Visit note: national plant-protection service, spraying drones for its district depots.

The service is tendering for a folding, battery-powered quadcopter that sprays field crops and small terraced plots where tractors can't go. They expect to call off 1,000 a year.

It carries 20 L, or 20 kg, of liquid. With a full tank it must hover for 0.13 h on no more than 7 kW, with full thrust at least 1.5 times its weight. The depots already own the batteries, so these are fixed: 51.8 V, 20 Ah, 8 kg, 94 x 210 mm in the body and 270 mm high. Each has a 39 x 7 mm groove down both sides, a 5.4 mm locking hole in the floor of the right one, 229 mm up, and an overhanging head with shoulders to stand on, 242 mm up, and contacts that plug downward.

Two people lift it off a small truck, so no more than 35 kg with battery and empty tank. Folded, it must go into a 900 x 800 x 800 mm bay; open, it must stay within a 2.6 m square pad. One gloved person opens and folds it without tools, with no hand force over 80 N.

Spraying: at least 12 L/min in total, over a band of 5 m or more, with the drop size changed from the ground during flight. Inspectors audit the dose, so the amount sprayed must be recorded by two independent measurements.

It gets fertiliser, dust, sun and a hose-down every evening. It must survive a 3 g landing with a full tank. They want obstacle sensing ahead and behind, height sensing over the crop, a pilot's camera and lights for night work. Depots must be able to change a propeller, a tank or a whole arm with hand tools.

We assemble and test in-house, with some machining and a print room for prototypes. Our regular suppliers cover circuit boards, castings, composites, plastics and rubber moulding, sheet metal, forgings, tube work, extrusions, springs, harnesses and coatings.

# The design

I start from weight. If the empty aircraft with its battery comes to 31.5 kg, take-off is 51.5 kg, or 505 N, and each rotor carries 126 N in a full hover. I size each for 210 N. The other load case is the 3 g landing: 51.5 x 9.81 x 3 / 4 = 380 N a foot.

**Rotor size against the truck bay**

The battery holds 51.8 x 20 = 1,036 Wh. Using 88 % of that at 7 kW gives 0.13 h, so hover power decides the rotor. A disc 1,092 mm across needs about 950 W of ideal power at 126 N, or 3.8 kW for four; at 54 % overall efficiency that is 7 kW. A 900 mm rotor would fold more easily but takes 8.5 kW. A 1,200 mm rotor saves power, but to keep the discs apart each arm grows by about 86 mm, and the folded length goes from about 820 to about 970 mm. So 1,092 it is, with about 70 mm between front and rear discs.

Each rotor sits directly on an outrunner of 95 rpm/V. I expect 2,300 rpm in the full hover, where 5.6 N m makes 1.35 kW. That is the motor's whole continuous rating. Full thrust takes about 9 N m against a 10 N m peak. A reducer would relieve the motor but adds gears to wash and grease. Two 6001 bearings carry the shaft; the lower takes the lift. The blades are moulded in glass-filled PA6 and pivot on steel sleeves between two laser-cut aluminium plates. I estimate 3 kN of pull at full thrust; across the eye, (35 - 12.1) x 6 mm leaves 22 MPa on average, with perhaps 70 at the hole's edge, to be tested.

**Getting four arms past each other**

With a level frame, each folded motor would have to lie beside the other arm's tube. That moves one arm out by at least 66 + 20 = 86 mm a side and takes the width from about 720 to 890 mm, and the bay gives 800. So I pitch the centre frame 12° nose up and lean all four hinges 7.5° forward. The folded front arms then pass 144 mm above the rear ones, and a rear motor with its folded propeller stands 114 mm above its tube's axis. The price is that open front arms droop nearly 5° and rear ones rise as much. I turn each motor level across its arm and accept the rest.

The arms are 40 mm carbon tubes with a 37 mm bore. Aluminium of that size would add nearly half a kilo over four. The weakest place is the hose slot near the root: 210 N x 447 mm = 94 N m on about 1,110 mm³ is 85 MPa. The slot's ends raise that, so a cut tube must be load-tested. At the hinge the 117 N m becomes a couple of about 3 kN on two flanged polymer bushes, or 38 MPa on 8 x 10 mm each.

For the lock, a plain pin 55 mm from the hinge with 0.1 mm of play lets the rotor wander 1 mm, and wear makes that worse. I use a link and an over-centre lever that pull the arm against two polyurethane buffers. The pull is 600 N at 55 mm, or 33 N m. Trying to fold a front arm are 10 N m of peak motor torque and about 12 N m because the thrust isn't parallel to the leaning hinge. That leaves 11 N m for creep in the buffers, which an endurance test must check. A TPU keeper on the tube holds the lever's tail as a second catch.

**Frame and legs**

Four 35 x 60 mm box beams in 6063-T6 are bonded and bolted into four corner nodes. Extrusion gives me tapped ribs top and bottom, and a way for the leads inside. The front beam sees about 108 N m, or 17 MPa at its bolt holes. The nodes carry socket, clevis and lock lugs in one piece; at 2,000 of each hand a year I forge them in 6061 with 3° of draft and mill the working faces. The arm roots are made the same way.

The skids are bent from 22 x 1.5 mm tube. At the front the foot stands about 95 mm behind the leg's outermost point: 380 N x 95 mm on 464 mm³ is about 80 MPa. Die-cast sockets join them to the nodes, and a cross tube ties the rear legs and carries the height radar.

**Dose and drops**

Pressure nozzles set drop size by orifice and pressure, so it shifts with flow and can't be chosen freely in flight. Spinning discs set it by speed. Two 74 mm discs hang under the rear motors, in the downwash, and run up to 16,000 rpm, which is 62 m/s at the rim. Throwing liquid at that speed costs torque: the motor's continuous 0.12 N m covers about 3 L/min a disc. At 6 L/min each, the discs must slow to about 8,000 rpm, so full flow means coarse drops.

Two 40 mm impellers at 8,000 rpm make half of ρu², or 1.4 bar, with the outlet shut. I expect 7.5 L/min each at 1 bar. They hang on either side of a tee under the tank, with a strainer behind a screw cap. The tank is rotomoulded in HDPE with 3 mm walls, because it is one hollow body with two necks and a deep sump. It stands by its own weight on three load cells. Those and a two-channel flow meter are the two dose records.

**Current, leads and hoses**

The battery slides down two moulded guides, stands on them, and is locked by an index plunger. Its socket feeds two 26 x 3 mm copper bars: 135 A in a full hover, or 2.3 A/mm² beside the largest hole. From there each arm has its own pair of leads to a speed controller on the tube, in a finned die-cast case. The rotors' current stays out of the connector board in the nose.

Leads cross each hinge through a rubber grommet and slide in it as the arm folds, with slack in a loop under the covers. The spray hose goes round the hinge outside and enters the tube from below. Folded, it bends to a radius of roughly 38 mm, which is tight for a 12 mm hose; if it kinks in folding trials, the loop must be made longer.

The covers, ASA mouldings for the sun, are screwed to the beams. Each cover and tray is also tied by two standoffs.

**Building and mending**

Beams and nodes are bonded in a jig, then come the legs, guides and busbars. Each arm is built on the bench as far as its motor, hung slightly folded, and opened on to its buffers before the lock is fitted. Electronics and covers follow, then the leak-tested tank, the atomizers, balanced propellers and the battery. A propeller comes off with four M4 screws. The tank lifts out once hoses, payload plug and the strap that it still needs are undone. An arm comes off at its hinge bolt once its lock is open and its leads, and at the rear its hose, are freed. A damaged tube can't be changed alone, because it is bonded in its root.

**Against the brief**

- 20 L and 20 kg: carried in every load above; the volume is to be checked by filling the first tank.
- 0.13 h at 7 kW: just reached on paper at 31.5 kg. At the 32.3 kg that the pieces add up to, hover takes about 7.2 kW, so the target is missed until some 0.8 kg is saved. The changes below add weight instead, so the rotors must grow: to 1,118 mm for 32.3 kg (1,092 x (52.3 / 51.5)^1.5), and further for what is added. With 70 mm kept between the discs, the truck bay is full at 1,150 mm (1,092 + 108 x 80 / 150), or 33.3 kg, so the changes must add less than 1 kg, or the rest be saved elsewhere. To be tested.
- Thrust: 840 / 505 = 1.66 times the weight, or 1.64 at 32.3 kg, against 1.5. To be confirmed on a stand. Hover already uses the motors' full rating, and at 32.3 kg slightly more, so long climbs overheat them. A burnt-out motor means a crash, so they need a higher continuous torque, to be worked out from a long laden climb with the larger rotors. That will cost weight, and they can't grow much taller: a folding rear motor has 144 - 114 - 20 = 10 mm left under the front tube.
- 35 kg: to be weighed once the changes are in. 31.5 kg is my budget; adding up the pieces gives about 32.3, which also eats into hover time.
- Battery: met for the guides, which are 38.6 mm wide in its 39 mm grooves and carry its shoulders, and for the 5 mm pin in its 5.4 mm hole. The contacts' layout must still be measured on a depot's battery, and the socket matched to it.
- Folded: about 820 x 720 x 710 mm with the 1,092 mm rotors, the width over the rear arms' folded blades. Open: about 2,355 mm at the widest. Both fit, in 900 x 800 x 800 and 2,600 mm, but must be checked again with the larger rotors.
- Hand force: no tools are needed, and I expect 35 to 55 N at the lock lever. The holders that keep the folded arms grip with about 150 N at 185 mm from the hinge, which is 50 N at the motor. To be tested with gloves.
- 12 L/min: to be tested, and with coarse drops only. Fine drops at that flow are missed. They take heavier disc motors, of 0.1 kg/s x 62 m/s x 0.037 m = 0.23 N m continuous; I'd ask the service whether fine drops at 6 L/min in total are enough.
- Drop size from the ground: met by disc speed, up to 16,000 rpm at 6 L/min in total but only about 8,000 at 12 L/min. The 5 m band is to be tested.
- Two dose records: load cells and flow meter are both fitted; their accuracy in flight is to be tested.
- 3 g landing: missed as long as the full tank is loose. With four feet sharing the load, the tubes' 80 MPa is under half the 170 MPa yield of 6063-T6; on two feet it doubles, with next to no margin. A drop test must confirm the whole gear both ways, with thicker tube if it bends. Only its weight holds the tank down, so the test must include the rebound. A strap to the beams must catch it, clear of the lids and the battery, and slack enough in flight to leave the load cells alone; its strength has to be worked out for that rebound.
- Wash-down, dust and fertiliser: seals and potting are in place; to be tested.
- Sun: the covers are ASA; the tank and the other outside plastics must be specified in UV-stabilised grades.
- Sensing, camera and lights: met, with radars ahead, behind and below, a 1080p camera and two 40 W lamps.
- Depot repairs: met for the propeller, and for the tank as drawn; its strap must open with hand tools too. A whole arm needs only hand tools too, but its leads must be drawn through the hinge; to be tried at a depot.

The model that follows still has the loose tank, the 5.6 N m motors and the 1,092 mm rotors. I won't release it until all three are changed, and the disc motors too unless the service accepts fine drops at 6 L/min.

design.py (build123d, millimetres) builds the pieces and their assembly, and ends with product, the parts list, where each made piece names the folder of its shop programs. Its other words: bodies: what moves as one, the first standing still; joins: how the copies of a body hold; joints: a tree, each at 0 in the pose drawn; stops: copies that meet at the end of a range; springs: their two ends; cables: drawn only; order: each copy with the way it comes from, and how far; show: about six seconds of the product at work; carries: the load of its use; yearly: how many are made in a year; spec: the ratings, loads, sizes and flows of such a product; drives: what moves each axis; tools: tool points with their payload; balances: it walks, flies, swims or balances. Part 1 of 6:

FILE: design.py
"""Folding 20 L spraying quadcopter. The nose points to -x; the arms are open and the blades spread."""
import math
from functools import cache

from build123d import *


CUT, COMMON = Mode.SUBTRACT, Mode.INTERSECT
DRAFT, PIN_DRAFT, CAST_DRAFT, FORGE_DRAFT = 1, 0.6, 2.5, 3
SHUT_DRAFT = 4  # notches and windows, round which the halves of a mould shut on each other
INSIDE_R, RIB_R = 1.2, 0.6  # inside corners of mouldings: between walls, and at the feet of low ribs
SIDES = (-1, 1)  # left, right
CORNERS = [(end, side) for end in (-1, 1) for side in SIDES]
ARMS = ["front left", "front right", "rear left", "rear right"]
PILOT = {2.9: 2.3, 3.5: 2.8, 4.2: 3.3}  # holes for tapping screws in plastics
CLEAR = {3: 3.4, 4: 4.5, 5: 5.5, 6: 6.6}  # holes that screws pass

# Centre frame, pitched nose up so that the front arms fold above the rear ones
FRAME_AT, FRAME_PITCH = (16, 0, 466), 12
BEAM_W, BEAM_H, BEAM_WALL, BEAM_R = 35, 60, 2, 4
BEAM_RIB, RIVET_NUT = (12, 5), (6, 8, 8.7)  # the tapped rib in top and bottom: wide, thick; M4 nuts in the sides: body, head, length as set
INLINE_DROP = 11  # the payload plug's axis under its beam
NODE_X, NODE_Y = 245.5, 147.5  # where the beams' centre lines cross
NODE_W, NODE_H, NODE_LEG, NODE_SEAT, NODE_BOLT = 41, 68, 52, 24, 39
NODE_SOCKET, NODE_LEAD_IN = (BEAM_W + 0.6, BEAM_H + 0.6, BEAM_R + 0.1), 0.8  # takes a beam that is extruded 0.3 over size, with glue all round
NODE_HOLLOW, NODE_FLOOR, NODE_WINDOW = (30, 55, 7.5), -16.5, (24, 44, 7.5)
LEAD_D, SIGNAL_D, FEED_D, LEAD_GRIP, SLIT = 6, 4, 3.5, 0.4, 0.8  # the leads over their braided sleeves; grommets hold them by holes that are smaller, and open at a slit
WINDOW_LANES, BOLT_SLEEVE = (6, 7.5), (8, 5.3, BEAM_H - 2 * BEAM_RIB[1])  # two rows of three leads pass each window, and a nylon sleeve on each long beam's bolt
NODE_POCKETS = [[(-14, -14), (4, -14), (4, 8), (-14, 8)], [(10, -14), (30, -14), (30, 13), (10, 13)], [(-10, 15), (13, 19), (13, 30), (-10, 30)]]
NODE_POCKET_DEPTH, NODE_FACED = 1.5, -23.5
NODE_FORGING, NODE_DIES = [(-35, -23), (63.5, -23), (63.5, 23), (35, 23), (35, 55.5), (-35, 55.5)], (52, -42)

# Arm hinge: x along the open arm, z along the hinge bolt, the lock at -y
HINGE_AT, HINGE_LEAN, ARM_ANGLE, FOLD = (17.5, -52.5, -5), 7.5, 51, 125
EAR_GAP, EAR_H, EAR_BOSS, EAR_BOSS_H, HINGE_D, HINGE_NUT, HINGE_SEAT = 50, 64, 23, 36, 8, 10.5, 32.5
HINGE_FACE, HINGE_PLAY = 35.7, 0.2  # the bolt's shoulder is longer than the fork, and the root narrower than its gap, by this play
EAR_LEAD_IN = [(48, EAR_GAP / 2 + 2), (38, EAR_GAP / 2), (38, -EAR_GAP / 2), (48, -EAR_GAP / 2 - 2)]  # for the bushes' flanges
EAR = [(43, -47.5, 4), (43, 14, 12), (10, 19, 20), (-45, -4, 3), (-7, -47.5, 3)]
EAR_POCKETS = [[(16, -11), (35, -11), (35, 7), (16, 10)], [(9, -37), (35, -37), (35, -17), (9, -17)]]
EAR_POCKET_DEPTH, CLEVIS_WALL, CLEVIS_FLOOR, CLEVIS_CORNER, SLOT_R = 2.5, -38, 28, (-5.3, -26), 7.5
CABLE_PORT, CABLE_PORT_AT, GROMMET_SEAT, GROMMET_WALL = 24, 15, (30, 1.5), 8  # the grommet's inner flange lies sunk in the stop face
ARM_LANES = (-14, 6.5)  # the leads stand one above the other in the root: where, and how far apart
SUPPLY_LOOP, SUPPLY_LOOP_AT = [(70, -21, -1), (77, 3, -38)], 33  # slack for the fold, from a node's middle: corners beyond it, outward and up; where the lead leaves the window's line
SIGNAL_LOOPS, SIGNAL_LOOP_AT = ([(33, -43, -14), (73, -31, -39)], [(63, -3, 14), (58, 10, 35)]), 55  # likewise, front and rear
LUG_AT, LUG_R, LUG_H, LUG_GAP, LUG_FLOOR, LUG_NUT, LUG_SEAT, LOCK_PIN = (40, -55), 10, 42, 24, -44.5, 8.5, 17.5, 6
LUG = [(-LUG_R, -LUG_R, LUG_R - 0.5), (LUG_R, -LUG_R, LUG_R - 0.5), (LUG_R, 4, 8), (1, LUG_R + 2, 1.5), (-LUG_R, LUG_R + 2, LUG_R - 0.5)]  # about its pin; it meets the ear's end inside the gap's floor
TUBE_D, TUBE_BORE, TUBE_OFFSET, TUBE_FROM, TUBE_PAST, ARM_LENGTH = 40, 37, 12, 40, 30, 557
BUSH_D, BUSH_L, BUSH_FLANGE, BUSH_FLANGE_T = 10, 10, 15, 1
ROOT_D, ROOT_H, ROOT_END, ROOT_FORK, ROOT_SLOT, ROOT_BORE, ROOT_BOLT = 47, EAR_GAP - 2 * BUSH_FLANGE_T - HINGE_PLAY, 95, 22, 30, 29, 72
ROOT_BOLT_HOLE = 4.1  # the bolt fits root and tube closely, and keeps the motor level while the glue sets
HOSE_SLOT, HOSE_SLOT_AT = (38, 16), 122  # under the tube, so that the hose goes round the hinge in a wide loop
ROOT_BLOCK = [(-15, 16, 14), (-15, -11, 12), (18, -40, 3), (44, -40, 3), (44, 16, 3)]
ROOT_FLUTES, ROOT_FLUTE = [(x, 16.8) for x in (27, 35)], 5  # down the side that faces away from the lock
STOP_AT, STOP_GAP, STOP_WELL = (33, 14.5), 0.5, 14  # the open arm stops on two buffers, and under overload on the root's face
BUFFER, BUFFER_SQUEEZE = (12, 8), 1.2  # they are the lock's spring: 1 kN together, which is 600 N in the link and 33 N m on the arm

# Arm lock: a link on the clevis, and a lever that draws on the root's catch and goes past centre
LINK_LENGTH, LINK_W, LINK_T, LINK_R, LINK_BACK, LINK_WEB = 69, 23.6, 1.5, 7.5, 10.5, (11, 58)
LINK_SWING, LINK_FREE, LEVER_FREE = (76, 86), 35, 55  # front and rear; what frees the arm
LEVER_W, LEVER_NOSE, LEVER_NOSE_R, LEVER_SWING = 20, (-14, -1.1), 3.5, 125
LEVER_HEEL = (-12, -8.6, 0.6)  # meets the link's web 2 degrees past shut, so that an unhooked lever stands off its keeper
LEVER_TAIL = [(5, -8.6, 10), (40, 12, 25), (62, 12, 15), (84, 1, 2), (87, 7, 2), (64, 20, 20), (34, 20, 30), (12, 7.5, 8), (-1, 7.5, 8)]
CATCH_X, CATCH_W, CATCH_H = LUG_AT[0] + LINK_LENGTH + LEVER_NOSE[0] - LEVER_NOSE_R, 12, 16
CATCH_TOP = LUG_AT[1] - LINK_BACK + LINK_T  # the link's web rests on it, and the lever's nose lies in the greased seat under the lip
CATCH_FACE = [(CATCH_X - 16, -68), (CATCH_X - 16, CATCH_TOP), (CATCH_X + 2.4, CATCH_TOP, 0.8), (CATCH_X + 2.4, -60.2), (CATCH_X, -57.5, 3.6), (CATCH_X, -40, 3.2), (CATCH_X + 12, -38), (CATCH_X + 12, -68)]
KEEPER_AT, KEEPER_L, KEEPER_D, KEEPER_BARB = 160, 14, 46, 1.2
HOLDER_AT, HOLDER_W, HOLDER_WALL, HOLDER_FOOT = 185, 28, 3.6, (-28, -78)
HOLDER_JAW = [(32, 32, 31.9), (-8, 32, 20), (-29, 28, 2), (-29, 23, 1.5), (-13, 15.4, 3), (-3, 21, 6), (21, 21, 20.9)]  # ribbed and 11 deep: the lips give 4 a side, and keep the tube with about 150 N
HOLDER_CELL, HOLDER_CELLS, HOLDER_LIP_CELL, HOLDER_WEB = (23.9, 29.6, 9), range(-108, 109, 24), [(-12.6, 18.4), (-25.5, 24.2), (-25.5, 26.2), (-16, 27.8)], 2.6  # radii and half angle; where
HOLDER_SCREWS = [(-8, -46), (8, -68)]

# Motor and its base: x along the arm, z up from the tube's axis
MOTOR_D, MOTOR_Z, MOTOR_TOP = 120, 34, 75
MOTOR_SCREWS, DECK_PAD = [(x, y) for x in (-19, 19) for y in (-17.5, 17.5)], 4
DECK_SLEEVE, DECK_PILOT = (8, 11, 1), (27.8, 23.5, 2)  # steel sleeves take the screws' load: across, flange, its thickness; a ring centres the motor
SADDLE_SCREWS = [(x, y) for x in (-24, 24) for y in (-28.5, 28.5)]
GUARD_SCREWS = [(0, -27), (0, 27)]
GUARD_R, GUARD_SEAM, GUARD_WALL, GUARD_FLOOR, NECK_END, NECK_W = 66, 7, 2.2, -34, -88, 62
GUARD = [(GUARD_R, GUARD_SEAM), (60, -15), (38, GUARD_FLOOR)]
BUMPER_TIP, BUMPER_CHEEK, BUMPER_EDGE = (73, 30, GUARD_SEAM), (40, 50, GUARD_SEAM), 4  # the faceted outer end of base and guard
BASE_BUMPER = [(30, -10), (73.4, -10), (72.8, 16), (56, MOTOR_Z), (30, MOTOR_Z)]
BASE_BUMPER_FACETS = [(BUMPER_TIP, BUMPER_CHEEK, (72.8, 29.8, 16)), ((72.8, 30, 16), (40, 49, 20), (56, 18, MOTOR_Z))]
GUARD_BUMPER = [(24, GUARD_FLOOR), (47, GUARD_FLOOR), (67, -18), (76.6, 22), (24, 22)]
GUARD_BUMPER_FACETS = [(BUMPER_TIP, BUMPER_CHEEK, (67, 28, -18)), ((67, 28, -18), (47, 24, GUARD_FLOOR), (34, 42, -18))]
NECK_RIBS, NECK_RIB_ENDS = (-81, -74), (-14, 18)
NECK_TOP, NECK_FLOOR, HUMP, HUMP_TOP, BASE_RIBS, RIB_T = 28, -27, (26, 38), 42, (-27, -10, 10, 27), 2.4
HOSE_AT, LEAD_AT, PHASE_AT = (44, 0), (35, 15), (-48, 0)
SPRAY_LEAD, SPRAY_SOCKET, SPRAY_PLUG = 5, (12, 11, 2.5), (11, 20, 8, 6)  # an atomizer plugs in under the guard: the socket's hole, height inside and outside; the plug's body and nose, across and long
SADDLE_L, SADDLE_W, SADDLE_WALL, CLAMP_GAP, CLAMP_FLANGE = 60, 70, 2.6, 0.8, 4
CLAMP_PEG = 8  # stands in a hole of the tube and keeps the motor level
SHAFT_D, SHAFT_HEAD, BEARING_D, BEARING_W, BEARING_Z = 12, 18, 28, 8, (37, 54)  # 6001 bearings with C3 clearance
BEARING_SEATS, WAVE_WASHER = (BEARING_D - 0.01, BEARING_D + 0.01), (27.6, 23, 0.3, 1.4)  # 28 M6 takes the thrust; the upper ring floats in 28 H6 on a wave washer
FOOT_D, FOOT_HUB, FOOT_HUB_TOP, STATOR_SEAT, STATOR_Z, FOOT_TOP = 112, 80, 41, 38, 44, 62
STATOR_D, STATOR_TEETH, MAGNETS, RING_BORE, RING_Z = 109, 36, 40, 115, (38, 66)
BELL_BORE, BELL_WEB, BELL_HUB, BELL_SKIRT, VENTS, VENT_W, VENT_TOP = 111, 72, 42, 63.5, 20, 14, 70.5
BELL_RECESS = (64, 98, 0.6)  # a ring in its top

# Propeller: x along the blades
HUB_SCREWS = [(x, y) for x in (-11, 11) for y in (-11, 11)]
SPACER_D, SPACER_H, HUB_LOWER_T, HUB_UPPER_T = 52, 12, 5, 4
HUB_LOWER = [(-82, -5, 4), (-52, -17, 20), (0, -21, 60), (52, -17, 20), (82, -5, 4), (82, 5, 4), (52, 17, 20), (0, 21, 60), (-52, 17, 20), (-82, 5, 4)]
HUB_WAIST = [(57, 16, 13), (26, 16, 10), (15, 6.8, 5), (7, 6.8, 4)]  # the hub's screws and their key pass the bridge's waist
HUB_UPPER = [(k * x, k * y, r) for k in SIDES for x, y, r in HUB_WAIST + [(0, 12, 7)] + [(-x, y, r) for x, y, r in HUB_WAIST[::-1]]]
HUB_PILOT, HUB_LIGHT, BLADE_SWING, BLADES_FOLDED = 12, 8, (-121, 133), ((90, -90), (104, -83))  # folded: front, rear
BLADE_PIVOT, BLADE_ROOT_T, BLADE_ROOT_W, BLADE_PIN, SLEEVE_D, BLADE_EDGE, BLADE_WASHER, BLADE_WASHER_T = 41, 8, 34, 8, 12, 1, 26, 1
BLADE_PALM, BLADE_LANDS = 6, (18.4, 24.4)  # the root is solid, for 3 kN at full thrust; each washer bears on the eye and on a ring: outside of one, inside of the other
BLADE_SPRING, BLADE_SPRING_SET = (25, 12.2, 0.7, 1.6), 1  # two disc springs in series press each blade with 565 N: outside, bore, thick, free and fitted height
BLADE_LOW = BLADE_ROOT_T / 2 + BLADE_WASHER_T
HUB_GAP = 2 * BLADE_LOW + 2 * BLADE_SPRING_SET  # the bolt clamps both plates on a steel sleeve of this length
BLADE_Z = MOTOR_TOP + SPACER_H + HUB_LOWER_T + BLADE_LOW
# along the blade: leading edge, chord, pitch angle, thickness
BLADE = [(15, 15.6, 31.2, 0, 5.8), (40, 16, 34, 3, 5.8), (66, 21, 52, 13, 5.6), (94, 27, 72, 17, 5.4), (124, 30, 84, 17.5, 5.2), (156, 30, 85, 16.5, 5.2), (190, 27, 76, 15, 5),
         (228, 24, 63, 13.5, 4.8), (272, 21, 54, 12, 4.5), (320, 18, 47, 11, 4.2), (368, 15, 41, 10, 3.8), (416, 12, 34, 9, 3.3), (462, 9, 27, 8, 2.8), (505, 5, 18, 7, 2.2)]

# Speed controller: on the tube, inboard of the motor
ESC_AT, ESC_L, ESC_W, ESC_SADDLE, ESC_WALL = -150, 122, 54, 90, 2.5
ESC_FLOOR, ESC_SEAM, ESC_DECK, ESC_ROOF, ESC_TOP, ESC_BOARD_Z = 20.5, 31, 40, 43, 50, 33.4
ESC_SCREWS, ESC_STRAP = ([(x, y) for x in (-far, far) for y in (-26.5, 26.5)] for far in (51, 33))
ESC_EAR, ESC_EAR_H, FINS, FIN_PITCH, FIN_FIRST = 9, 6.5, 10, 6.2, 1
ESC_CROWN, ESC_CROWN_AT, LENS_AT, LENS = (41, 48), -24.5, -52.5, (13, 40)
ESC_BOARD, ESC_BOSSES, ESC_RIBS = (112, 43), [(x, y) for x in (-53, 53) for y in (-18.2, 18.2)], (-43.5, 2, 24, 43.5)
BRIDGES, FET_Y, POST_BOOT = (22, 33, 44), 12, 10  # each half bridge lies across the board, with its post between its two FETs
ESC_POSTS = [(x, 0) for x in BRIDGES] + [(1, -14), (1, 14)]  # three phases, plus, minus
GAP_PAD, GAP_PAD_SQUEEZE, GAP_PADS = (32, 10, 1), 0.2, [(BRIDGES[1], -14), (BRIDGES[1], 10.5)]  # over the FETs' drains
ESC_SOCKETS, ESC_SOCKET_H = {"Signal": ((-46, -9), 8), "Outlet": ((-46, 9.5), 12)}, 5  # where, and how wide
TUBE_PORT, TUBE_PORT_AT = (34, 22), -22

# Landing gear: the skid's corners as seen from the side
SKID_D, SKID_WALL, SKID_BEND, SKID_LEAN = 22, 1.5, 55, 8
LEG_AT, LEG_RAKE, LEG_IN, LEG_BOLT = (9.5, 3), (6, 15), 8, 42  # the front and the rear socket lean aft in the frame
LEG_FLANGE = [(-11, -14, 10), (50, -12, 8), (50, 8, 8), (9, 50, 8), (-11, 50, 8)]
SKID = [(-401, 130), (-364, 15), (-252, 15), (-134, 87), (138, 87), (252, 15), (409, 15)]
SKID_KNEE = 96  # down each leg from the frame
SOCKET_D, SOCKET_L, SOCKET_BORE, SOCKET_T = 30.5, 60, 22.25, 6.5
FOOT_X, FOOT_L, FOOT_WALL, FOOT_BOLT = 300, 42, 4, 16
TEE_Z, TEE_L, TEE_ARM, TEE_WALL, TEE_SCREWS = 215, 64, 46, 3, [(-19, 20), (22, 20), (0, -18.5)]
CROSS_GAP = 14
CLIP_L, CLIP_W, CLIP_H, CLIP_SCREW = 42, 22, 14.5, 16
LAMP_Z, LAMP, LAMP_STEM, LAMP_PIVOT, LAMP_SWING, RADAR, HEIGHT_RADAR = 217, (26, 48, 78), 40, 21, 20, (88, 86, 70), (80, 80, 18)

# Nose and tail: side outlines (x, z), and facets through three points each of the right half
COVER_WALL, COVER_EDGE, WELL_D, WELL_FLOOR, COVER_GAP = 2.2, 7, 11, 3, 0.3
GATE_RELIEF = (14, 0.5)  # in each tray's rim, for the scar of its cover's gate: wide, deep
NOSE_SEAM, NOSE_FLOOR = 475, 437
NB, NC, ND, NE, NF = [(x, y, NOSE_SEAM) for x, y in ((-379, 55), (-362, 74), (-325, 156), (-292, 174), (-120, 174))]
NOSE_STRIP = [(-383.5, 450), (-360, 578, 42), (-150, 621), (-150, 450)]
NOSE_STRIP_FACETS = [(NB, NC, (-364, 59, 561)), ((-325, 63, 585), (-190, 73, 613), (-190, 89, 597)), ((-365, 59, 557), (-322, 63, 587), (-334, 82, 556))]
NOSE_CHEEK = [(-372, 450), (-350, 568), (-100, 622), (-100, 450)]
NOSE_CHEEK_FACETS = [(NC, ND, (-350, 78, 548)), (ND, NE, (-314, 147, 543)), (NE, NF, (-281, 172, 540)), ((-325, 80, 569), (-190, 88, 599), (-300, 147, 556)),
                     ((-300, 151, 557), (-135, 167, 586), (-281, 173, 543)), ((-350, 78, 546), (-314, 147, 539), (-329, 80, 568)), ((-315, 149, 534), (-298, 149, 556), (-284, 172, 533))]
NOSE_LEDGE = [(-300, 551), (-60, 583), (-60, 680), (-300, 680)]
NOSE_LEDGE_FACETS = [((-250, 108, 556), (-150, 112, 570), (-250, 98, 580)), ((-246, 108, 556), (-232, 170, 558), (-258, 104, 580))]
NOSE_BACK = [(-189, -76), (-130, -166), (-130, -200), (-60, -200), (-60, 200), (-130, 200), (-130, 166), (-189, 76)]
NOSE_NOTCH = [(-290, 460), (-283, 539, 10), (-163, 554, 3), (-159, 540, 3), (-100, 540), (-100, 460)]
NOSE_TRAY_STRIP = [(-396, 500), (-353, NOSE_FLOOR), (-300, NOSE_FLOOR), (-300, 500)]
NOSE_TRAY_STRIP_FACETS = [(NB, NC, (-353, 49, NOSE_FLOOR))]
NOSE_TRAY = [(-382, 500), (-345, NOSE_FLOOR), (-208, NOSE_FLOOR), (-204, 500)]
NOSE_TRAY_FACETS = [(NC, ND, (-342, 62, NOSE_FLOOR)), (ND, NE, (-305, 132, NOSE_FLOOR)), ((-292, 174, NOSE_SEAM), (-204, 76, NOSE_SEAM), (-284, 146, NOSE_FLOOR))]
DOME_AT, DOME_D, DOME_TOP = -246, 70, 611
POST_AT, POST_D, POST_TOP = (-206, 143), 28, 601
NOSE_WELL, NOSE_TRAY_WELL = (-155, 146), (-231, 60)
NOSE_TIE, NOSE_TIE_L, TAIL_TIE, TAIL_TIE_L, TIE_BOSS = (-328, 54), 130, (347, 52), 100, 10  # standoffs between each cover and its tray
WHIP_AT, FRONT_RADAR_X, RADAR_SCREWS, RADOME_SCREWS = (-277, 114), -311, 28, (72, 56)
CAMERA_DROP, CAMERA_SCREWS = 22, [(-22, 0), (22, 0)]
TAIL_SEAM, TAIL_FLOOR = 421, 373
TB, TC, TD, TE, TF = [(x, y, TAIL_SEAM) for x, y in ((386, 55), (372, 74), (342, 152), (318, 173), (190, 173))]
TAIL_STRIP = [(392, 400), (366, 485, 20), (200, 515), (200, 400)]
TAIL_TROUGH, TAIL_TROUGH_FACETS = [(170, 518), (400, 476), (400, 580), (170, 580)], [((340, 56, 487), (235, 56, 506), (340, 96, 500))]
TAIL_STRIP_FACETS = [(TB, TC, (365, 55, 490)), ((345, 50, 489), (236, 50, 508), (236, 64, 498))]
TAIL_CHEEK = [(382, 400), (352, 499), (180, 531), (180, 400)]
TAIL_CHEEK_FACETS = [(TC, TD, (352, 76, 485)), (TD, TE, (326, 152, 470)), (TE, TF, (315, 170, 468)), ((340, 100, 497), (235, 98, 517), (235, 160, 487)), ((322, 160, 470), (211, 160, 491), (211, 171, 478))]
TAIL_FRONT = [(150, -200), (205, -200), (207, -150), (236, -112), (236, -50), (268, -46), (268, 46), (236, 50), (236, 112), (207, 150), (205, 200), (150, 200)]
TAIL_FLUTE, TAIL_FLUTE_D = (218, 167, 450), 7  # down each cheek, behind its front edge
TAIL_NOTCH = [(180, 400), (180, 461), (240, 464, 10), (308, 470, 8), (318, 400)]
TAIL_TRAY_STRIP = [(398, 443), (360, TAIL_FLOOR), (300, TAIL_FLOOR), (300, 443)]
TAIL_TRAY_STRIP_FACETS = [(TB, TC, (360, 50, TAIL_FLOOR))]
TAIL_TRAY = [(386, 443), (354, TAIL_FLOOR), (220, TAIL_FLOOR), (220, 443)]
TAIL_TRAY_FACETS = [(TC, TD, (350, 64, TAIL_FLOOR)), (TD, TE, (322, 128, TAIL_FLOOR)), (TE, TF, (305, 142, TAIL_FLOOR))]
TAIL_TRAY_FRONT = [(200, -200), (316, -200), (312, -152), (284, -140), (284, -92), (238, -84), (238, 84), (284, 92), (284, 140), (312, 152), (316, 200), (200, 200)]
TAIL_WELL, TAIL_TRAY_WELL, REAR_RADAR_X = (263, 78), (252, 66), 308

# Tank and lids
TANK_WALL, TANK_EDGE, TANK_SHOULDER, PAD_TOP = 3, 9, 47, 61  # the last two above the frame's middle
TANK_TOP = [(-187, 500), (-184, 613), (-147, 652), (72, 648), (108, 598), (112, 470)]
TANK_TOP_FACETS = [((-186, 74, 550), (-122, 160, 545), (-183, 74, 613)), ((-183, 74, 613), (-147, 87, 649), (-116, 153, 586)), ((-120, 164, 540), (110, 164, 500), (-108, 161, 609)),
                   ((-108, 160, 610), (-20, 160, 612), (-108, 87, 650)), ((112, 135, 500), (92, 164, 500), (109, 133, 598))]
TANK_SCOOP = [(-45, 640), (8, 592), (160, 556), (160, 640)]
TANK_SCOOP_FACETS = [((-30, 140, 625), (110, 132, 600), (10, 165, 592))]
TANK_CHANNEL, TANK_CHANNEL_FACETS = [(-190, 645), (110, 641), (110, 690), (-190, 690)], [((-100, 18, 642), (50, 18, 642), (-100, 24, 654))]  # between the necks
TANK_RECESS, TANK_RECESS_FACETS = [(78, 603), (130, 600), (130, 680), (75, 680)], [((80, 20, 603), (110, 24, 603), (80, 23, 640))]  # in the rear slope
TANK_SUMP = [(-142, 570), (-138, 358), (-48, 232), (-15, 228), (78, 278), (88, 335), (98, 570)]
TANK_SUMP_FACETS = [((-140, 123, 540), (95, 123, 500), (0, 117, 330)), ((-100, 118, 345), (80, 118, 325), (-30, 62, 230)), ((-141, 92, 540), (-112, 123, 540), (-138, 88, 358)),
                    ((96, 84, 520), (62, 123, 520), (87, 80, 335)), ((-138, 88, 358), (-48, 44, 232), (-108, 118, 352))]
TANK_OUTLET, OUTLET_D, SENSOR_D = 0.8, 25, 12  # how far down the sump's sloping face
LID_AT, LID_TILT, LID_L, LID_W, LID_R = (-8, 79, 664), 18, 215, 112, 30  # at the top of the neck
NECK, MOUTH = (198, 88, 26), (164, 58, 14)
RIM_DROP, RIM_T, LID_Z, LID_TOP, LID_WALL, LID_SWING = 3, 3, 11, 26, 2.5, 112
LID_GROOVES, LID_GROOVE = (-20, 20), (166, 26, 8)
LID_PIN, LID_PIN_D, LID_KNUCKLE, LID_LUG, LID_HEEL, LID_LEDGE = (114, 5), 3, 33, 5.5, 8.5, 19
LID_RIB, SEAL, SEAL_T, SEAL_SQUEEZE = (186, 82, 18), 10, 4, 0.33
VENT_AT, VENT_Z, VENT_D = [(62, y) for y in LID_GROOVES], LID_TOP - LID_GROOVE[2], 6  # they let air in as the tank empties
LATCH_W, LATCH_SWING, LATCH_PIN_L, LID_PIN_L = 21, 55, 32, 45
LATCH = [(4, -4, 3.5), (4, 0.5, 2), (7, 4.6, 0.6), (-1.3, 6, 1), (-1.3, 14, 0.4), (2.2, 14, 0.4), (-2.3, 19.5, 0.8), (-4.3, 19.5, 0.8), (-4.3, 1, 2), (-18, 1, 1), (-18, -2, 1), (-6, -4, 3)]
LATCH_WIRE, LATCH_COIL, LATCH_TURNS, LATCH_PITCH, LATCH_LEGS, LATCH_PRELOAD = 0.7, 4.2, 8.25, 0.75, (8.9, 9), 40  # the spring that shuts the latch
LATCH_SLOT, LATCH_SLOT_SLOPE = 8, 30
REAR_PADS, FRONT_PAD, PAD, PAD_SCREW = 42, -202, (52, 34, 12), 19  # along the frame
PAD_HEAD, PAD_SLOT = (13, 4), (13.8, 10, 2)  # each pad's head lies in a slot that points at the tank's middle, so that shrinkage loads no pad sideways: wide, past the head, radius
PAD_ANGLE, PAD_ANGLE_SCREWS = (45, 4, 56), (-16, 16)  # leg, wall, length

# Outlet and pumps: z toward the tank, from the tee's middle
PORT_D, PORT_PITCH, FINE_PITCH, PORT_BORE, TEE_DROP = 36, 2, 1.5, 29, 56  # M36 x 2 ports, M46 x 1.5 on the pumps
CROSS_RUN, CROSS_IN, CROSS_OUT, GASKET, PORT_THREAD, PORT_PILOT, PORT_NOSE, RUN_OUT = 35, 37, 34, 1, 13, 33.4, 2, 1.8
NUT_D, NUT_Z, NUT_RIBS, CAP_H, CAP_T = 43, (26, 45.5), 16, 14.4, 3.5
OUTLET_SADDLE = [(-62, -64, 14), (26, -41, 8), (26, 41, 8), (-62, 64, 14)]  # welded across the sump's face, it carries the outlet and the pumps
OUTLET_SADDLE_T, OUTLET_HUB, OUTLET_RIBS, OUTLET_BORE = 4.5, (38, 9.5), range(0, 360, 30), 22
STRAINER, STRAINER_SEAT, CAP_SEAT = (24.8, 23.8, 76.5), (25, 3.5), 1.5  # it floats 1.5 between its seats: across, deep in the spigot; a rim and a recess of this size in the cap
PUMP_CHAMBER, PUMP_NOSE, PUMP_D, PUMP_L, PUMP_SHAFT, BARB = 46, 17, 54, 57, 5, (9, 6.5, 48)
IMPELLER_D, IMPELLER_H, IMPELLER_VANES, IMPELLER_HUB, IMPELLER_SEAT = 40, 11.9, 6, 8, 6  # 1.4 bar shut, 7.5 L/min at 1 bar and 8000 rpm
PUMP_SPIGOT, BARB_DIP = 9, 20  # each pump hangs in a union nut, and is turned until its barb points aft and so far down
METER, METER_AT, METER_CHANNEL, METER_SCREWS, METER_BOSS = (56, 110, 26), 0.55, 40, [(0, -16), (0, 16)], (14, 12)  # on the sump's rear slope

# Atomizer: z up from its pivot
SPRAY_PIVOT, SPRAY_EYE, SPRAY_EYE_W, SPRAY_SWING = -76, 46, 14, 15
SPRAY_STOP = (14.5, 7)  # a peg in a curved slot: how far from the pivot, across
STALK_D, STALK_CONE, STALK_END, SPRAY_D, SPRAY_BORE, SPRAY_FLOOR, SPRAY_END = 35, -100, -118, 54, 46, -150, -184
SPRAY_MOTOR, SPRAY_SHAFT, SPRAY_SCREWS, SPRAY_PORT, SPRAY_FEED, SPRAY_JET, SPRAY_SHROUD = (36, 32), 5, [(0, -11), (0, 11)], -159, 12, 6, (44, -168)
ELBOW_FACE, ELBOW_SPOT, ELBOW_GLAND, ELBOW_TAP = 25.5, 17, (11, 2), 7.5  # the port's spot face, the room for its O-ring and its M10 x 1 thread
ELBOW_RING, ELBOW_NECK = (8, 1.5), (8.6, 4.5)
DISC_D, DISC_Z, DISC_H, DISC_RIBS = 74, -187, 11, 24

BATTERY_X, BATTERY, BATTERY_Z, BATTERY_HEAD, BATTERY_GROOVE = 177, (94, 210, 270), 250, 492, (39, 7)
GUIDE_Z, GUIDE_W, GUIDE_SCREWS, GUIDE_LEAD_IN = 398, 39.1, [(-8, 5), (8, -25)], (5, 7)
PLUNGER, PLUNGER_AT, PLUNGER_BOSS, GUIDE_STEP = (10, 17, 5, 5), 34, 16, 21  # an index plunger in the right guide locks the battery: thread, its length, pin, travel; above the guide's middle
BATTERY_FEET, HANDLE, HAND_ROOM = (16, 6), (20, 12), (72, 130, 46)  # a gloved hand closes round the bar: 26 beside it, 34 under it
BUS_AT, BUS_CARRIER, BUSBAR, BUS_Y = (286, 0, 464), (106, 134, 10), (100, 26, 3), 30
SOCKET_AT, SOCKET_FOOT, BUS_WELL, BUS_FLOOR, BUS_SILL = -39, 5, (-23, 54), 2.2, 4  # every hole for a live screw is blind, over this floor
BUS_LUGS, FEED_AT, BAR_SCREWS = (-9, 4, 17, 30), 43, [(-22, 0), (36.5, -8.5)]  # on each bar a lug for each arm, and the feed; two screws hold the bar on the carrier
LUG_T, LEAD_BARREL, FEED_BARREL = 1.2, 8, 5
SLIM_PLUG, DATA_AT = (9, 20, 6.5, 5), (9, 7)  # it passes the beams and trays: body and nose, across and long; where it sits in the battery's socket
SOCKET_TOWER, BOOT_WALL, BOOT_Z = (26, 44), 2, (-6, 18.5, 23)  # a soft boot covers both poles: skirt, roof and collar
HUB_AT, HUB_CASE, HUB_H, HUB_WALL = (-291, 0, -8), (204, 80), 12, 2.2  # connector board: x across, z forward
HUB_BOARD, HUB_BOARD_Z, BOARD_T, MODULE_SCREWS = (156, 72), 2.4, 1.6, (-9, 31)
HUB_LEGS, LEG_GLUE = [(x, y) for x in (-87, 87) for y in (-12, 26)], 0.4  # the glue round each leg takes up the shrinkage of case and back
ARM_PORTS = [(x, y) for y in (22, 1) for x in (-64, 64)]
PLUGS = {  # across, pairs of pins, and the angle of the narrow key that codes it; a wide key at 90 degrees keeps each from being turned
    "Supply plug": (14, 5, 45), "Spray plug": (14, 5, 135), "Battery plug": (11, 2, 45), "Pad plug": (11, 2, 135), "Lamp plug": (11, 2, 225), "Camera plug": (11, 3, 315), "Round plug": (11, 2, 270)}
PORT_ROW = {"Supply": "Supply plug", "Battery data": "Battery plug", "Weighing pads": "Pad plug", "Front radar": "Round plug", "Camera": "Camera plug", "Lamps": "Lamp plug",
            "Rear radar": "Round plug", "Height radar": "Round plug", "Payload": "Spray plug"}
PORT_PLUG = {**PORT_ROW, "Satellite antenna": "Round plug", "Service": "Round plug"}
ROUND_PORTS = dict(zip(PORT_PLUG, [(x, -24) for x in (-70, *range(-51, 52, 17), 70)] + [(-38, 11), (38, 11)]))
ARM_PORT, COLLAR, COLLAR_FOOT, COLLAR_TOP, KEY_HIGH, KEY_WIDE = (18, 13, 3), 2.5, 0.45, 19, 0.8, (3, 1.4)
RTK_AT, RTK, RTK_SCREWS, MODULES, MODULE = (0, 11), (52, 34, 12), [(-20, 11), (20, 11)], (-46, 0, 46), (44, 32, 16)
MODULE_Y, MODULE_WINDOW, HUB_BACK, MODULE_LUG = 19, (27, 7), 2, 2  # the modules' sockets, and the plate that closes the case behind the board
MODULE_GASKET, RTK_GASKET, FACE_GASKET = (42, 30), (26, 18), (1.6, 1.25, 1)  # outsides; width, thickness and depth of the groove


def corner_arcs(points, r=0):
    """For each corner (x, y) or (x, y, radius) of an outline: where its arc starts, its middle, its end, and its radius (negative clockwise)."""
    spots, out = [Vector(p[0], p[1]) for p in points], []
    for k, here in enumerate(spots):
        radius = points[k][2] if len(points[k]) > 2 else r
        back, on = (spots[k - 1] - here).normalized(), (spots[(k + 1) % len(spots)] - here).normalized()
        half = math.radians(back.get_angle(on)) / 2
        reach = radius / math.tan(half)
        middle = here + (back + on).normalized() * (radius / math.sin(half) - radius) if radius else here
        out.append((here + back * reach, middle, here + on * reach, math.copysign(radius, on.cross(back).Z)))
    return out


def laid(wire, z, on):
    face = Face(wire)
    return (on.location if isinstance(on, Plane) else on) * Pos(0, 0, z) * (face if face.normal_at().Z > 0 else -face)


def outline(points, r=0, z=0, on=Plane.XY):
    arcs, edges = corner_arcs(points, r), []
    for (a, middle, b, radius), following in zip(arcs, arcs[1:] + arcs[:1]):
        if radius:
            edges.append(Edge.make_three_point_arc(a, middle, b))
        if (following[0] - b).length > 1e-6:
            edges.append(Edge.make_line(b, following[0]))
    return laid(Wire(edges), z, on)


def box_points(w, h, r=0, at=(0, 0)):
    return [(at[0] + sx * w / 2, at[1] + sy * h / 2, r) for sx, sy in ((-1, -1), (1, -1), (1, 1), (-1, 1))]


def hex_points(flats, r=0, at=(0, 0)):
    return [(*polar(flats / math.sqrt(3), 60 * k, at), r) for k in range(6)]


def polar(r, angle, at=(0, 0)):
    return (at[0] + r * math.cos(math.radians(angle)), at[1] + r * math.sin(math.radians(angle)))


def oblong(w, h, r=0, at=(0, 0), z=0, on=Plane.XY):
    return outline(box_points(w, h, r, at), z=z, on=on)


def disc(d, at=(0, 0), z=0, on=Plane.XY):
    return laid(Wire.make_circle(d / 2, Plane((at[0], at[1], 0))), z, on)


def half_section(points):
    """Half of a round piece, (radius, z), to revolve about Z."""
    return outline(points, on=Plane.XZ)


def spot(place, *point):
    return (place * Pos(*point)).position


def way(place, *direction):
    return spot(place, *direction) - place.position


def faceted(side, facets, inset, edge, span=(-220, 220)):
    """A side outline across span, cut by facets (on both sides, if span crosses the middle), with round edges; inset moves every face inward."""
    face = outline(side, on=Plane.XZ)
    inside = face.center() + Vector(0, sum(span) / 2, 0)
    core = Solid.extrude(Pos(0, span[0], 0) * Face(face.outer_wire().offset_2d(-edge)), (0, span[1] - span[0], 0))
    for facet in facets:
        for hand in SIDES if span[0] < 0 else (1,):
            a, b, c = (Vector(x, hand * y, z) for x, y, z in facet)
            normal = (b - a).cross(c - a).normalized()
            normal = normal if normal.dot(a - inside) > 0 else -normal
            core = core.split(Plane(a - normal * edge, z_dir=normal), Keep.BOTTOM)
    return core.solid().offset_3d([], edge - inset)


def both_sides(shape):
    return [shape, shape.mirror(Plane.XZ)]


def feet(part, z, up):
    """The edges where walls, ribs and bosses stand on the level faces at z (up = 1), or hang from them."""
    walls = {edge for face in part.faces() if up * (face.center().Z - z) > 0.01 for edge in face.edges()}
    return [edge for face in part.faces().filter_by(Plane.XY) if abs(face.center().Z - z) < 0.01 for edge in face.edges() if edge in walls]


def well(at, seat, up, inset, depth=110):
    """What a screw well takes out of a skin: it opens upward (up = 1) or downward; its floor is level inside, and lies on the plane seat outside."""
    z = height_on(seat, *at) + up * (-4 if inset else WELL_FLOOR)
    cone = Solid.make_cone(WELL_D / 2 + inset, WELL_D / 2 + inset + depth * math.tan(math.radians(DRAFT)), depth, Plane((*at, z), (0, 1, 0), (0, 0, up)))
    return cone.split(seat, Keep.TOP if up > 0 else Keep.BOTTOM) if inset else cone.fillet(INSIDE_R, cone.edges().filter_by_position(Axis.Z, z - 1, z + 1))


def height_on(plane, x, y):
    n, o = plane.z_dir, plane.origin
    return o.Z - (n.X * (x - o.X) + n.Y * (y - o.Y)) / n.Z


# Where the assemblies stand
FRAME = Pos(*FRAME_AT) * Rot(0, FRAME_PITCH, 0)
FLIP = Rot(180, 0, 0)
BEAM_TOP, BEAM_BOTTOM = Plane(FRAME).offset(BEAM_H / 2), Plane(FRAME).offset(-BEAM_H / 2)
LEAN = Pos(*HINGE_AT) * Rot(0, -FRAME_PITCH - HINGE_LEAN, 0)  # in a left node
CLEVIS = LEAN * Rot(0, 0, 180 + ARM_ANGLE)
NODES = [FRAME * Pos(end * NODE_X, side * NODE_Y, 0) * Rot(0, 90 + 90 * end, 0) for end, side in CORNERS]
HINGES = [Pos(spot(FRAME, end * (NODE_X - HINGE_AT[0]), side * (NODE_Y - HINGE_AT[1]), -end * HINGE_AT[2])) * Rot(0, -HINGE_LEAN, 0) * Rot(0, 0, side * (90 - end * (90 - ARM_ANGLE))) for end, side in CORNERS]
ROOTS = [hinge * Rot(90 - 90 * end * side, 0, 0) for hinge, (end, side) in zip(HINGES, CORNERS)]
LINKS = [root * Pos(*LUG_AT) for root in ROOTS]
LEVERS = [link * Pos(LINK_LENGTH, 0, 0) for link in LINKS]
MOTORS = [Plane(spot(root, ARM_LENGTH, -TUBE_OFFSET, 0), way(root, 1, 0, 0), way(root, 1, 0, 0).cross(Vector(0, 0, 1).cross(way(root, 1, 0, 0)))).location for root in ROOTS]
ESCS = [motor * Pos(ESC_AT, 0, 0) for motor in MOTORS]
ROTORS = [motor * Rot(0, 0, 90) for motor in MOTORS]
BLADES = [rotor * Rot(0, 0, turn) * Pos(BLADE_PIVOT, 0, BLADE_Z) for rotor in ROTORS for turn in (0, 180)]
SPRAYS = [motor * Pos(0, 0, SPRAY_PIVOT) for motor in MOTORS[2:]]
LIDS = [Pos(LID_AT[0], side * LID_AT[1], LID_AT[2]) * Rot(-side * LID_TILT, 0, 0) for side in SIDES]
SUMP_A, SUMP_B = (Vector(x, 0, z) for x, z in TANK_SUMP[1:3])
OUTLET = Plane(SUMP_A + (SUMP_B - SUMP_A) * TANK_OUTLET, SUMP_B - SUMP_A, (SUMP_B - SUMP_A).cross(Vector(0, 1, 0))).location * Pos(0, 0, -TEE_DROP)
SUMP_SLOPE = Face(Wire.make_polygon([(x, -y, z) for x, y, z in TANK_SUMP_FACETS[1]]))
SENSOR = Plane(SUMP_SLOPE.center() + (SUMP_SLOPE.vertices().sort_by(Axis.Z)[0].center() - SUMP_SLOPE.center()) * 0.5, z_dir=SUMP_SLOPE.normal_at() * math.copysign(1, SUMP_SLOPE.normal_at().Y)).location
PUMPS = [Plane(spot(OUTLET, 0, side * (CROSS_RUN + GASKET + PUMP_SPIGOT), 0), way(Rot(0, BARB_DIP, 0), 1, 0, 0), (0, side, 0)).location for side in SIDES]
SUMP_C, SUMP_D = (Vector(x, 0, z) for x, z in TANK_SUMP[3:5])
METER_SEAT = Plane(SUMP_C + (SUMP_D - SUMP_C) * METER_AT, SUMP_D - SUMP_C, (SUMP_D - SUMP_C).cross(Vector(0, -1, 0))).location * Pos(0, 0, METER_BOSS[1])
HUB = FRAME * Plane(HUB_AT, (0, -1, 0), (-1, 0, 0)).location
BUS = Pos(*BUS_AT)
PARTING = LEAN * Pos(*tuple(LEAN.inverse().position)[:2])  # of the node's forging


def holder_place(k):
    """On the folded tube's axis: x toward the beam, y away from it along the hinge's axis, z along the frame."""
    end, side = CORNERS[k]
    return Plane(spot(ROOTS[k] * Rot(0, 0, FOLD), HOLDER_AT, -TUBE_OFFSET, 0), (0, -side, 0), Vector(0, -side, 0).cross(way(HINGES[k], 0, 0, -end))).location


HOLDERS = [holder_place(k) * Pos(-0.28, 0, 0) for k in range(4)]
HOLDER_REACH = abs(HOLDERS[0].position.Y) - NODE_Y - BEAM_W / 2


def gear_plane(side):
    """The skid's plane: x along the frame, y up the legs."""
    return FRAME * Pos(0, side * (NODE_Y - LEG_AT[1]), -NODE_H / 2) * Rot(90 + side * SKID_LEAN, 0, 0)


def in_gear_plane(x, z):
    plane = Plane(gear_plane(-1))
    n, o = plane.z_dir, plane.origin
    return plane.to_local_coords(Vector(x, o.Y - (n.X * (x - o.X) + n.Z * (z - o.Z)) / n.Y, z))


def down_leg(end, length):
    return Vector(*polar(length, LEG_RAKE[end > 0] - 90, (end * (NODE_X - LEG_AT[0]), 0)))


GEARS = [gear_plane(side) for side in SIDES]
SKID_PATH = [down_leg(-1, LEG_IN), down_leg(-1, SKID_KNEE), *(in_gear_plane(*p) for p in SKID), down_leg(1, SKID_KNEE), down_leg(1, LEG_IN)]
LEG_SOCKETS = [GEARS[side > 0] * Plane(down_leg(end, 0), (0, 0, end), down_leg(end, 0) - down_leg(end, 1)).location for end, side in CORNERS]


def on_skid(side, k, z):
    """The point of the skid's straight k at height z, and the straight's direction."""
    a, b = (spot(GEARS[side > 0], *p) for p in SKID_PATH[k:k + 2])
    return a + (b - a) * ((z - a.Z) / (b.Z - a.Z)), (b - a).normalized()


def foot_place(end, side):
    k = 3 if end < 0 else 7
    a, b = (spot(GEARS[side > 0], *p) for p in SKID_PATH[k:k + 2])
    return Plane(a + (b - a) * ((end * FOOT_X - a.X) / (b.X - a.X)), b - a, (0, 0, 1)).location


FEET = [foot_place(end, side) for end, side in CORNERS]
TEE_AT, REAR_LEG = on_skid(-1, 8, TEE_Z)
TEE_SKEW = 90 - REAR_LEG.get_angle(Vector(0, 1, 0))
TEES = [Plane(at, leg, leg.cross(Vector(0, -side, 0))).location for side in SIDES for at, leg in [on_skid(side, 8, TEE_Z)]]
CROSS_L = 2 * (abs(TEE_AT.Y) - CROSS_GAP)
LAMP_CLIPS = [Plane(at, leg.cross(Vector(0, -side, 0)), leg.cross(Vector(0, -side, 0)).cross(leg)).location for side in SIDES for at, leg in [on_skid(side, 1, LAMP_Z)]]


# Covers and tank
def cover_wells(at, seat, up, inset):
    return [well((at[0], side * at[1]), seat, up, inset) for side in SIDES]


def pair(at):
    return [(at[0], side * at[1]) for side in SIDES]


def tie_bosses(at, z, skin):
    """They hang from a cover's roof, cored for M4 inserts."""
    with BuildPart() as bosses:
        extrude([disc(TIE_BOSS, p, z) for p in pair(at)], 22, taper=-DRAFT)
        extrude([disc(5, p, z) for p in pair(at)], 22, mode=CUT)
        add(skin, mode=COMMON)
    return bosses.part


def round_inside(skin, inset):
    """The edges of the last cut stay crisp on a cover's outside, and are round within."""
    if inset:
        fillet(skin.edges(Select.NEW), INSIDE_R)


def gate_relief(x, seam):
    wide, deep = GATE_RELIEF
    return Solid.extrude_taper(-oblong(12, wide, 2, (x, 0), seam - COVER_GAP), (0, 0, -deep), 45)


NOSE_TIE_TOP, TAIL_TIE_TOP = NOSE_FLOOR + COVER_WALL + NOSE_TIE_L, TAIL_FLOOR + COVER_WALL + TAIL_TIE_L

@cache
def nose_skin(inset):
    with BuildPart() as skin:
        add(faceted(NOSE_CHEEK, NOSE_CHEEK_FACETS, inset, COVER_EDGE))
        add(both_sides(faceted(NOSE_LEDGE, NOSE_LEDGE_FACETS, -inset, 4, (60, 260))), mode=CUT)
        round_inside(skin, inset)
        add(faceted(NOSE_STRIP, NOSE_STRIP_FACETS, inset, COVER_EDGE))
        if not inset:
            fillet([edge for edge in skin.edges(Select.NEW) if 92 < abs(edge.center().Y) < POST_AT[1]], INSIDE_R)  # in the ledges
        with Locations((DOME_AT, 0, 0)):
            add(Solid.revolve(half_section([(0, 570), (DOME_D / 2 + 38 - inset * 1.4, 570), (DOME_D / 2 - inset * 0.4, DOME_TOP - inset, 8 - inset), (0, DOME_TOP - inset)]), 360, Axis.Z))
        fillet(skin.edges(Select.NEW), INSIDE_R + inset)
        with Locations(*pair(POST_AT)):
            add(Solid.revolve(half_section([(0, 550), (POST_D / 2 + 0.6 - inset, 550), (POST_D / 2 - 2 - inset, POST_TOP - inset, 4 - inset), (0, POST_TOP - inset)]), 360, Axis.Z))
        fillet(skin.edges(Select.NEW), INSIDE_R + inset)
        add(cover_wells(NOSE_WELL, BEAM_TOP, 1, inset), mode=CUT)
        round_inside(skin, inset)
    return skin.part


def side_notches(points):
    return both_sides(Solid.extrude(outline(points, z=128, on=Plane.XZ), (0, -150, 0)))


@cache
def make_nose_cover():
    with BuildPart() as cover:
        add(nose_skin(0))
        add(nose_skin(COVER_WALL), mode=CUT)
        split(bisect_by=Plane.XY.offset(NOSE_SEAM))
        extrude(outline(NOSE_BACK, 8, z=400), 300, mode=CUT)
        add(side_notches(NOSE_NOTCH), mode=CUT)
        add([w.split(Plane.XY.offset(NOSE_NOTCH[2][1] + 1), Keep.BOTTOM) for w in cover_wells(NOSE_WELL, BEAM_TOP, 1, COVER_WALL)])
        add(cover_wells(NOSE_WELL, BEAM_TOP, 1, 0), mode=CUT)
        extrude([disc(5, at, 520) for at in pair(NOSE_WELL)], 40, mode=CUT)
        add(tie_bosses(NOSE_TIE, NOSE_TIE_TOP, nose_skin(COVER_WALL / 2)))
        fillet([edge for edge in cover.edges(Select.NEW) if not edge.is_closed], INSIDE_R)  # the bosses' roots
    return cover.part


@cache
def nose_tray_skin(inset):
    with BuildPart() as skin:
        add(faceted(NOSE_TRAY, NOSE_TRAY_FACETS, inset, COVER_EDGE))
        add(faceted(NOSE_TRAY_STRIP, NOSE_TRAY_STRIP_FACETS, inset, COVER_EDGE))
    return skin.part


def radar_holes(x):
    return [(x + k * RADAR_SCREWS, 0) for k in SIDES]


@cache
def make_nose_tray():
    with BuildPart() as tray:
        add(nose_tray_skin(0))
        add(nose_tray_skin(COVER_WALL), mode=CUT)
        split(bisect_by=Plane.XY.offset(NOSE_SEAM - COVER_GAP), keep=Keep.BOTTOM)
        add(gate_relief(NB[0], NOSE_SEAM), mode=CUT)
        add([w.split(Plane.XY.offset(NOSE_FLOOR + 1)) for w in cover_wells(NOSE_TRAY_WELL, BEAM_BOTTOM, -1, COVER_WALL)])
        fillet(tray.edges(Select.NEW), INSIDE_R)
        add(cover_wells(NOSE_TRAY_WELL, BEAM_BOTTOM, -1, 0), mode=CUT)
        extrude([disc(5, at, NOSE_SEAM) for at in pair(NOSE_TRAY_WELL)], 30, mode=CUT)
        holes = [(CLEAR[4], at) for at in radar_holes(FRONT_RADAR_X) + pair(NOSE_TIE)] + [(8.4, at) for at in pair(WHIP_AT)] + [(16, (FRONT_RADAR_X, 0)), (22, (-250, 0))]
        extrude([disc(d, at, NOSE_FLOOR - 1) for d, at in holes], 5, mode=CUT)
    return tray.part


@cache
def tail_skin(inset):
    with BuildPart() as skin:
        add(faceted(TAIL_CHEEK, TAIL_CHEEK_FACETS, inset, COVER_EDGE))
        add(faceted(TAIL_TROUGH, TAIL_TROUGH_FACETS, -inset, 6), mode=CUT)
        round_inside(skin, inset)
        add(faceted(TAIL_STRIP, TAIL_STRIP_FACETS, inset, COVER_EDGE))
        add(cover_wells(TAIL_WELL, BEAM_TOP, 1, inset), mode=CUT)
        round_inside(skin, inset)
        extrude([disc(TAIL_FLUTE_D + 2 * inset, at, TAIL_FLUTE[2] - inset) for at in pair(TAIL_FLUTE)], 60, taper=-2 * DRAFT, mode=CUT)
        round_inside(skin, inset)
    return skin.part


@cache
def make_tail_cover():
    with BuildPart() as cover:
        add(tail_skin(0))
        add(tail_skin(COVER_WALL), mode=CUT)
        split(bisect_by=Plane.XY.offset(TAIL_SEAM))
        extrude(outline(TAIL_FRONT, 4, z=380), 200, mode=CUT)
        add(side_notches(TAIL_NOTCH), mode=CUT)
        extrude([disc(5, at, 430) for at in pair(TAIL_WELL)], 30, mode=CUT)
        add(tie_bosses(TAIL_TIE, TAIL_TIE_TOP, tail_skin(COVER_WALL / 2)))
    return cover.part


@cache
def tail_tray_skin(inset):
    with BuildPart() as skin:
        add(faceted(TAIL_TRAY, TAIL_TRAY_FACETS, inset, COVER_EDGE))
        add(faceted(TAIL_TRAY_STRIP, TAIL_TRAY_STRIP_FACETS, inset, COVER_EDGE))
        add(cover_wells(TAIL_TRAY_WELL, BEAM_BOTTOM, -1, inset), mode=CUT)
        round_inside(skin, inset)
    return skin.part


@cache
def make_tail_tray():
    with BuildPart() as tray:
        add(tail_tray_skin(0))
        add(tail_tray_skin(COVER_WALL), mode=CUT)
        split(bisect_by=Plane.XY.offset(TAIL_SEAM - COVER_GAP), keep=Keep.BOTTOM)
        add(gate_relief(TB[0], TAIL_SEAM), mode=CUT)
        extrude(outline(TAIL_TRAY_FRONT, 4, z=360), 100, mode=CUT)
        extrude([disc(5, at, TAIL_FLOOR + 4) for at in pair(TAIL_TRAY_WELL)], 20, mode=CUT)
        holes = [(CLEAR[4], at) for at in radar_holes(REAR_RADAR_X) + pair(TAIL_TIE)] + [(16, (REAR_RADAR_X, 0)), (14, (335, -58))]
        extrude([disc(d, at, TAIL_FLOOR - 1) for d, at in holes], 5, mode=CUT)
    return tray.part


PADS = [FRAME * Pos(REAR_PADS, side * NODE_Y, BEAM_H / 2) for side in SIDES] + [FRAME * Pos(FRONT_PAD, 0, BEAM_H / 2) * Rot(0, 0, 90)]


def pad_slots(inset):
    """Open outward, with upright walls; the roof lies in the frame's plane."""
    wide, past, r = PAD_SLOT
    slots = []
    for pad, outward in zip(PADS, ((0, -1, 0), (0, 1, 0), (-1, 0, 0))):
        roof = Plane(pad).offset(PAD_TOP - BEAM_H / 2 - r)
        with BuildPart() as slot:
            extrude(-oblong(50, wide - 2 * r - 2, at=(25 + r + 1 - past, 0), z=12, on=Plane(roof.origin, outward, (0, 0, 1))), 42, taper=-5)
            split(bisect_by=roof, keep=Keep.BOTTOM)
        slots.append(slot.part.solid().offset_3d([], r + inset))
    return slots


@cache
def tank_skin(inset):
    shoulder = [tuple(spot(FRAME, x, y, TANK_SHOULDER)) for x, y in ((0, 0), (100, 0), (0, 100))]
    with BuildPart() as neck:
        extrude(oblong(NECK[0] - 2 * TANK_EDGE + 3, NECK[1] - 2 * TANK_EDGE + 3, NECK[2] - TANK_EDGE, LID_AT, 590), 100, taper=DRAFT)
        split(bisect_by=Plane(LIDS[1]).offset(-TANK_EDGE), keep=Keep.BOTTOM)
    with BuildPart() as skin:
        add(faceted(TANK_TOP, TANK_TOP_FACETS + [shoulder], inset, TANK_EDGE))
        add(both_sides(faceted(TANK_SCOOP, TANK_SCOOP_FACETS, -inset, 6, (100, 260))), mode=CUT)
        add(both_sides(neck.part.solid().offset_3d([], TANK_EDGE - inset)))
        add([faceted(TANK_CHANNEL, TANK_CHANNEL_FACETS, -inset, 4), faceted(TANK_RECESS, TANK_RECESS_FACETS, -inset, 6), *pad_slots(inset)], mode=CUT)
        add(faceted(TANK_SUMP, TANK_SUMP_FACETS, inset, TANK_EDGE))
    return skin.part


def tank_room():
    """The inside, which is round where the shoulder meets the sump and at the foot of each neck."""
    room = tank_skin(TANK_WALL).solid()
    shoulder = next(face for face in room.faces().filter_by(Plane(FRAME)) if face.inner_wires())
    room = room.fillet(TANK_WALL, shoulder.inner_wires()[0].edges())
    neck = Shell([face for face in room.faces() if face.center().Y < 0 and face.center().Z > LID_AT[2] - 40 and abs(face.normal_at().Z) < 0.05])
    rims = [edge for edge in neck.edges() if sum(edge in face.edges() for face in neck.faces()) == 1]
    foot = Wire.combine(rims).sort_by(Axis.Z)[0]
    half = room.fillet(TANK_WALL, [edge for edge in room.edges() if any((edge.center() - rim.center()).length < 1e-3 for rim in foot.edges())]).split(Plane.XZ)
    return half + half.mirror(Plane.XZ)


@cache
def make_tank():
    with BuildPart() as tank:
        add(tank_skin(0))
        add(tank_room(), mode=CUT)
        extrude([oblong(*MOUTH, z=-TANK_WALL - 2, on=lid) for lid in LIDS], 10, mode=CUT)
        extrude([disc(OUTLET_D, z=TEE_DROP - 2, on=OUTLET), disc(SENSOR_D, z=-2, on=SENSOR)], 8, mode=CUT)
    return tank.part


# Centre frame
ABOVE_X, ABOVE_Y = Plane.YZ.location, Plane.XZ.location  # sketches seen from +x and from -y
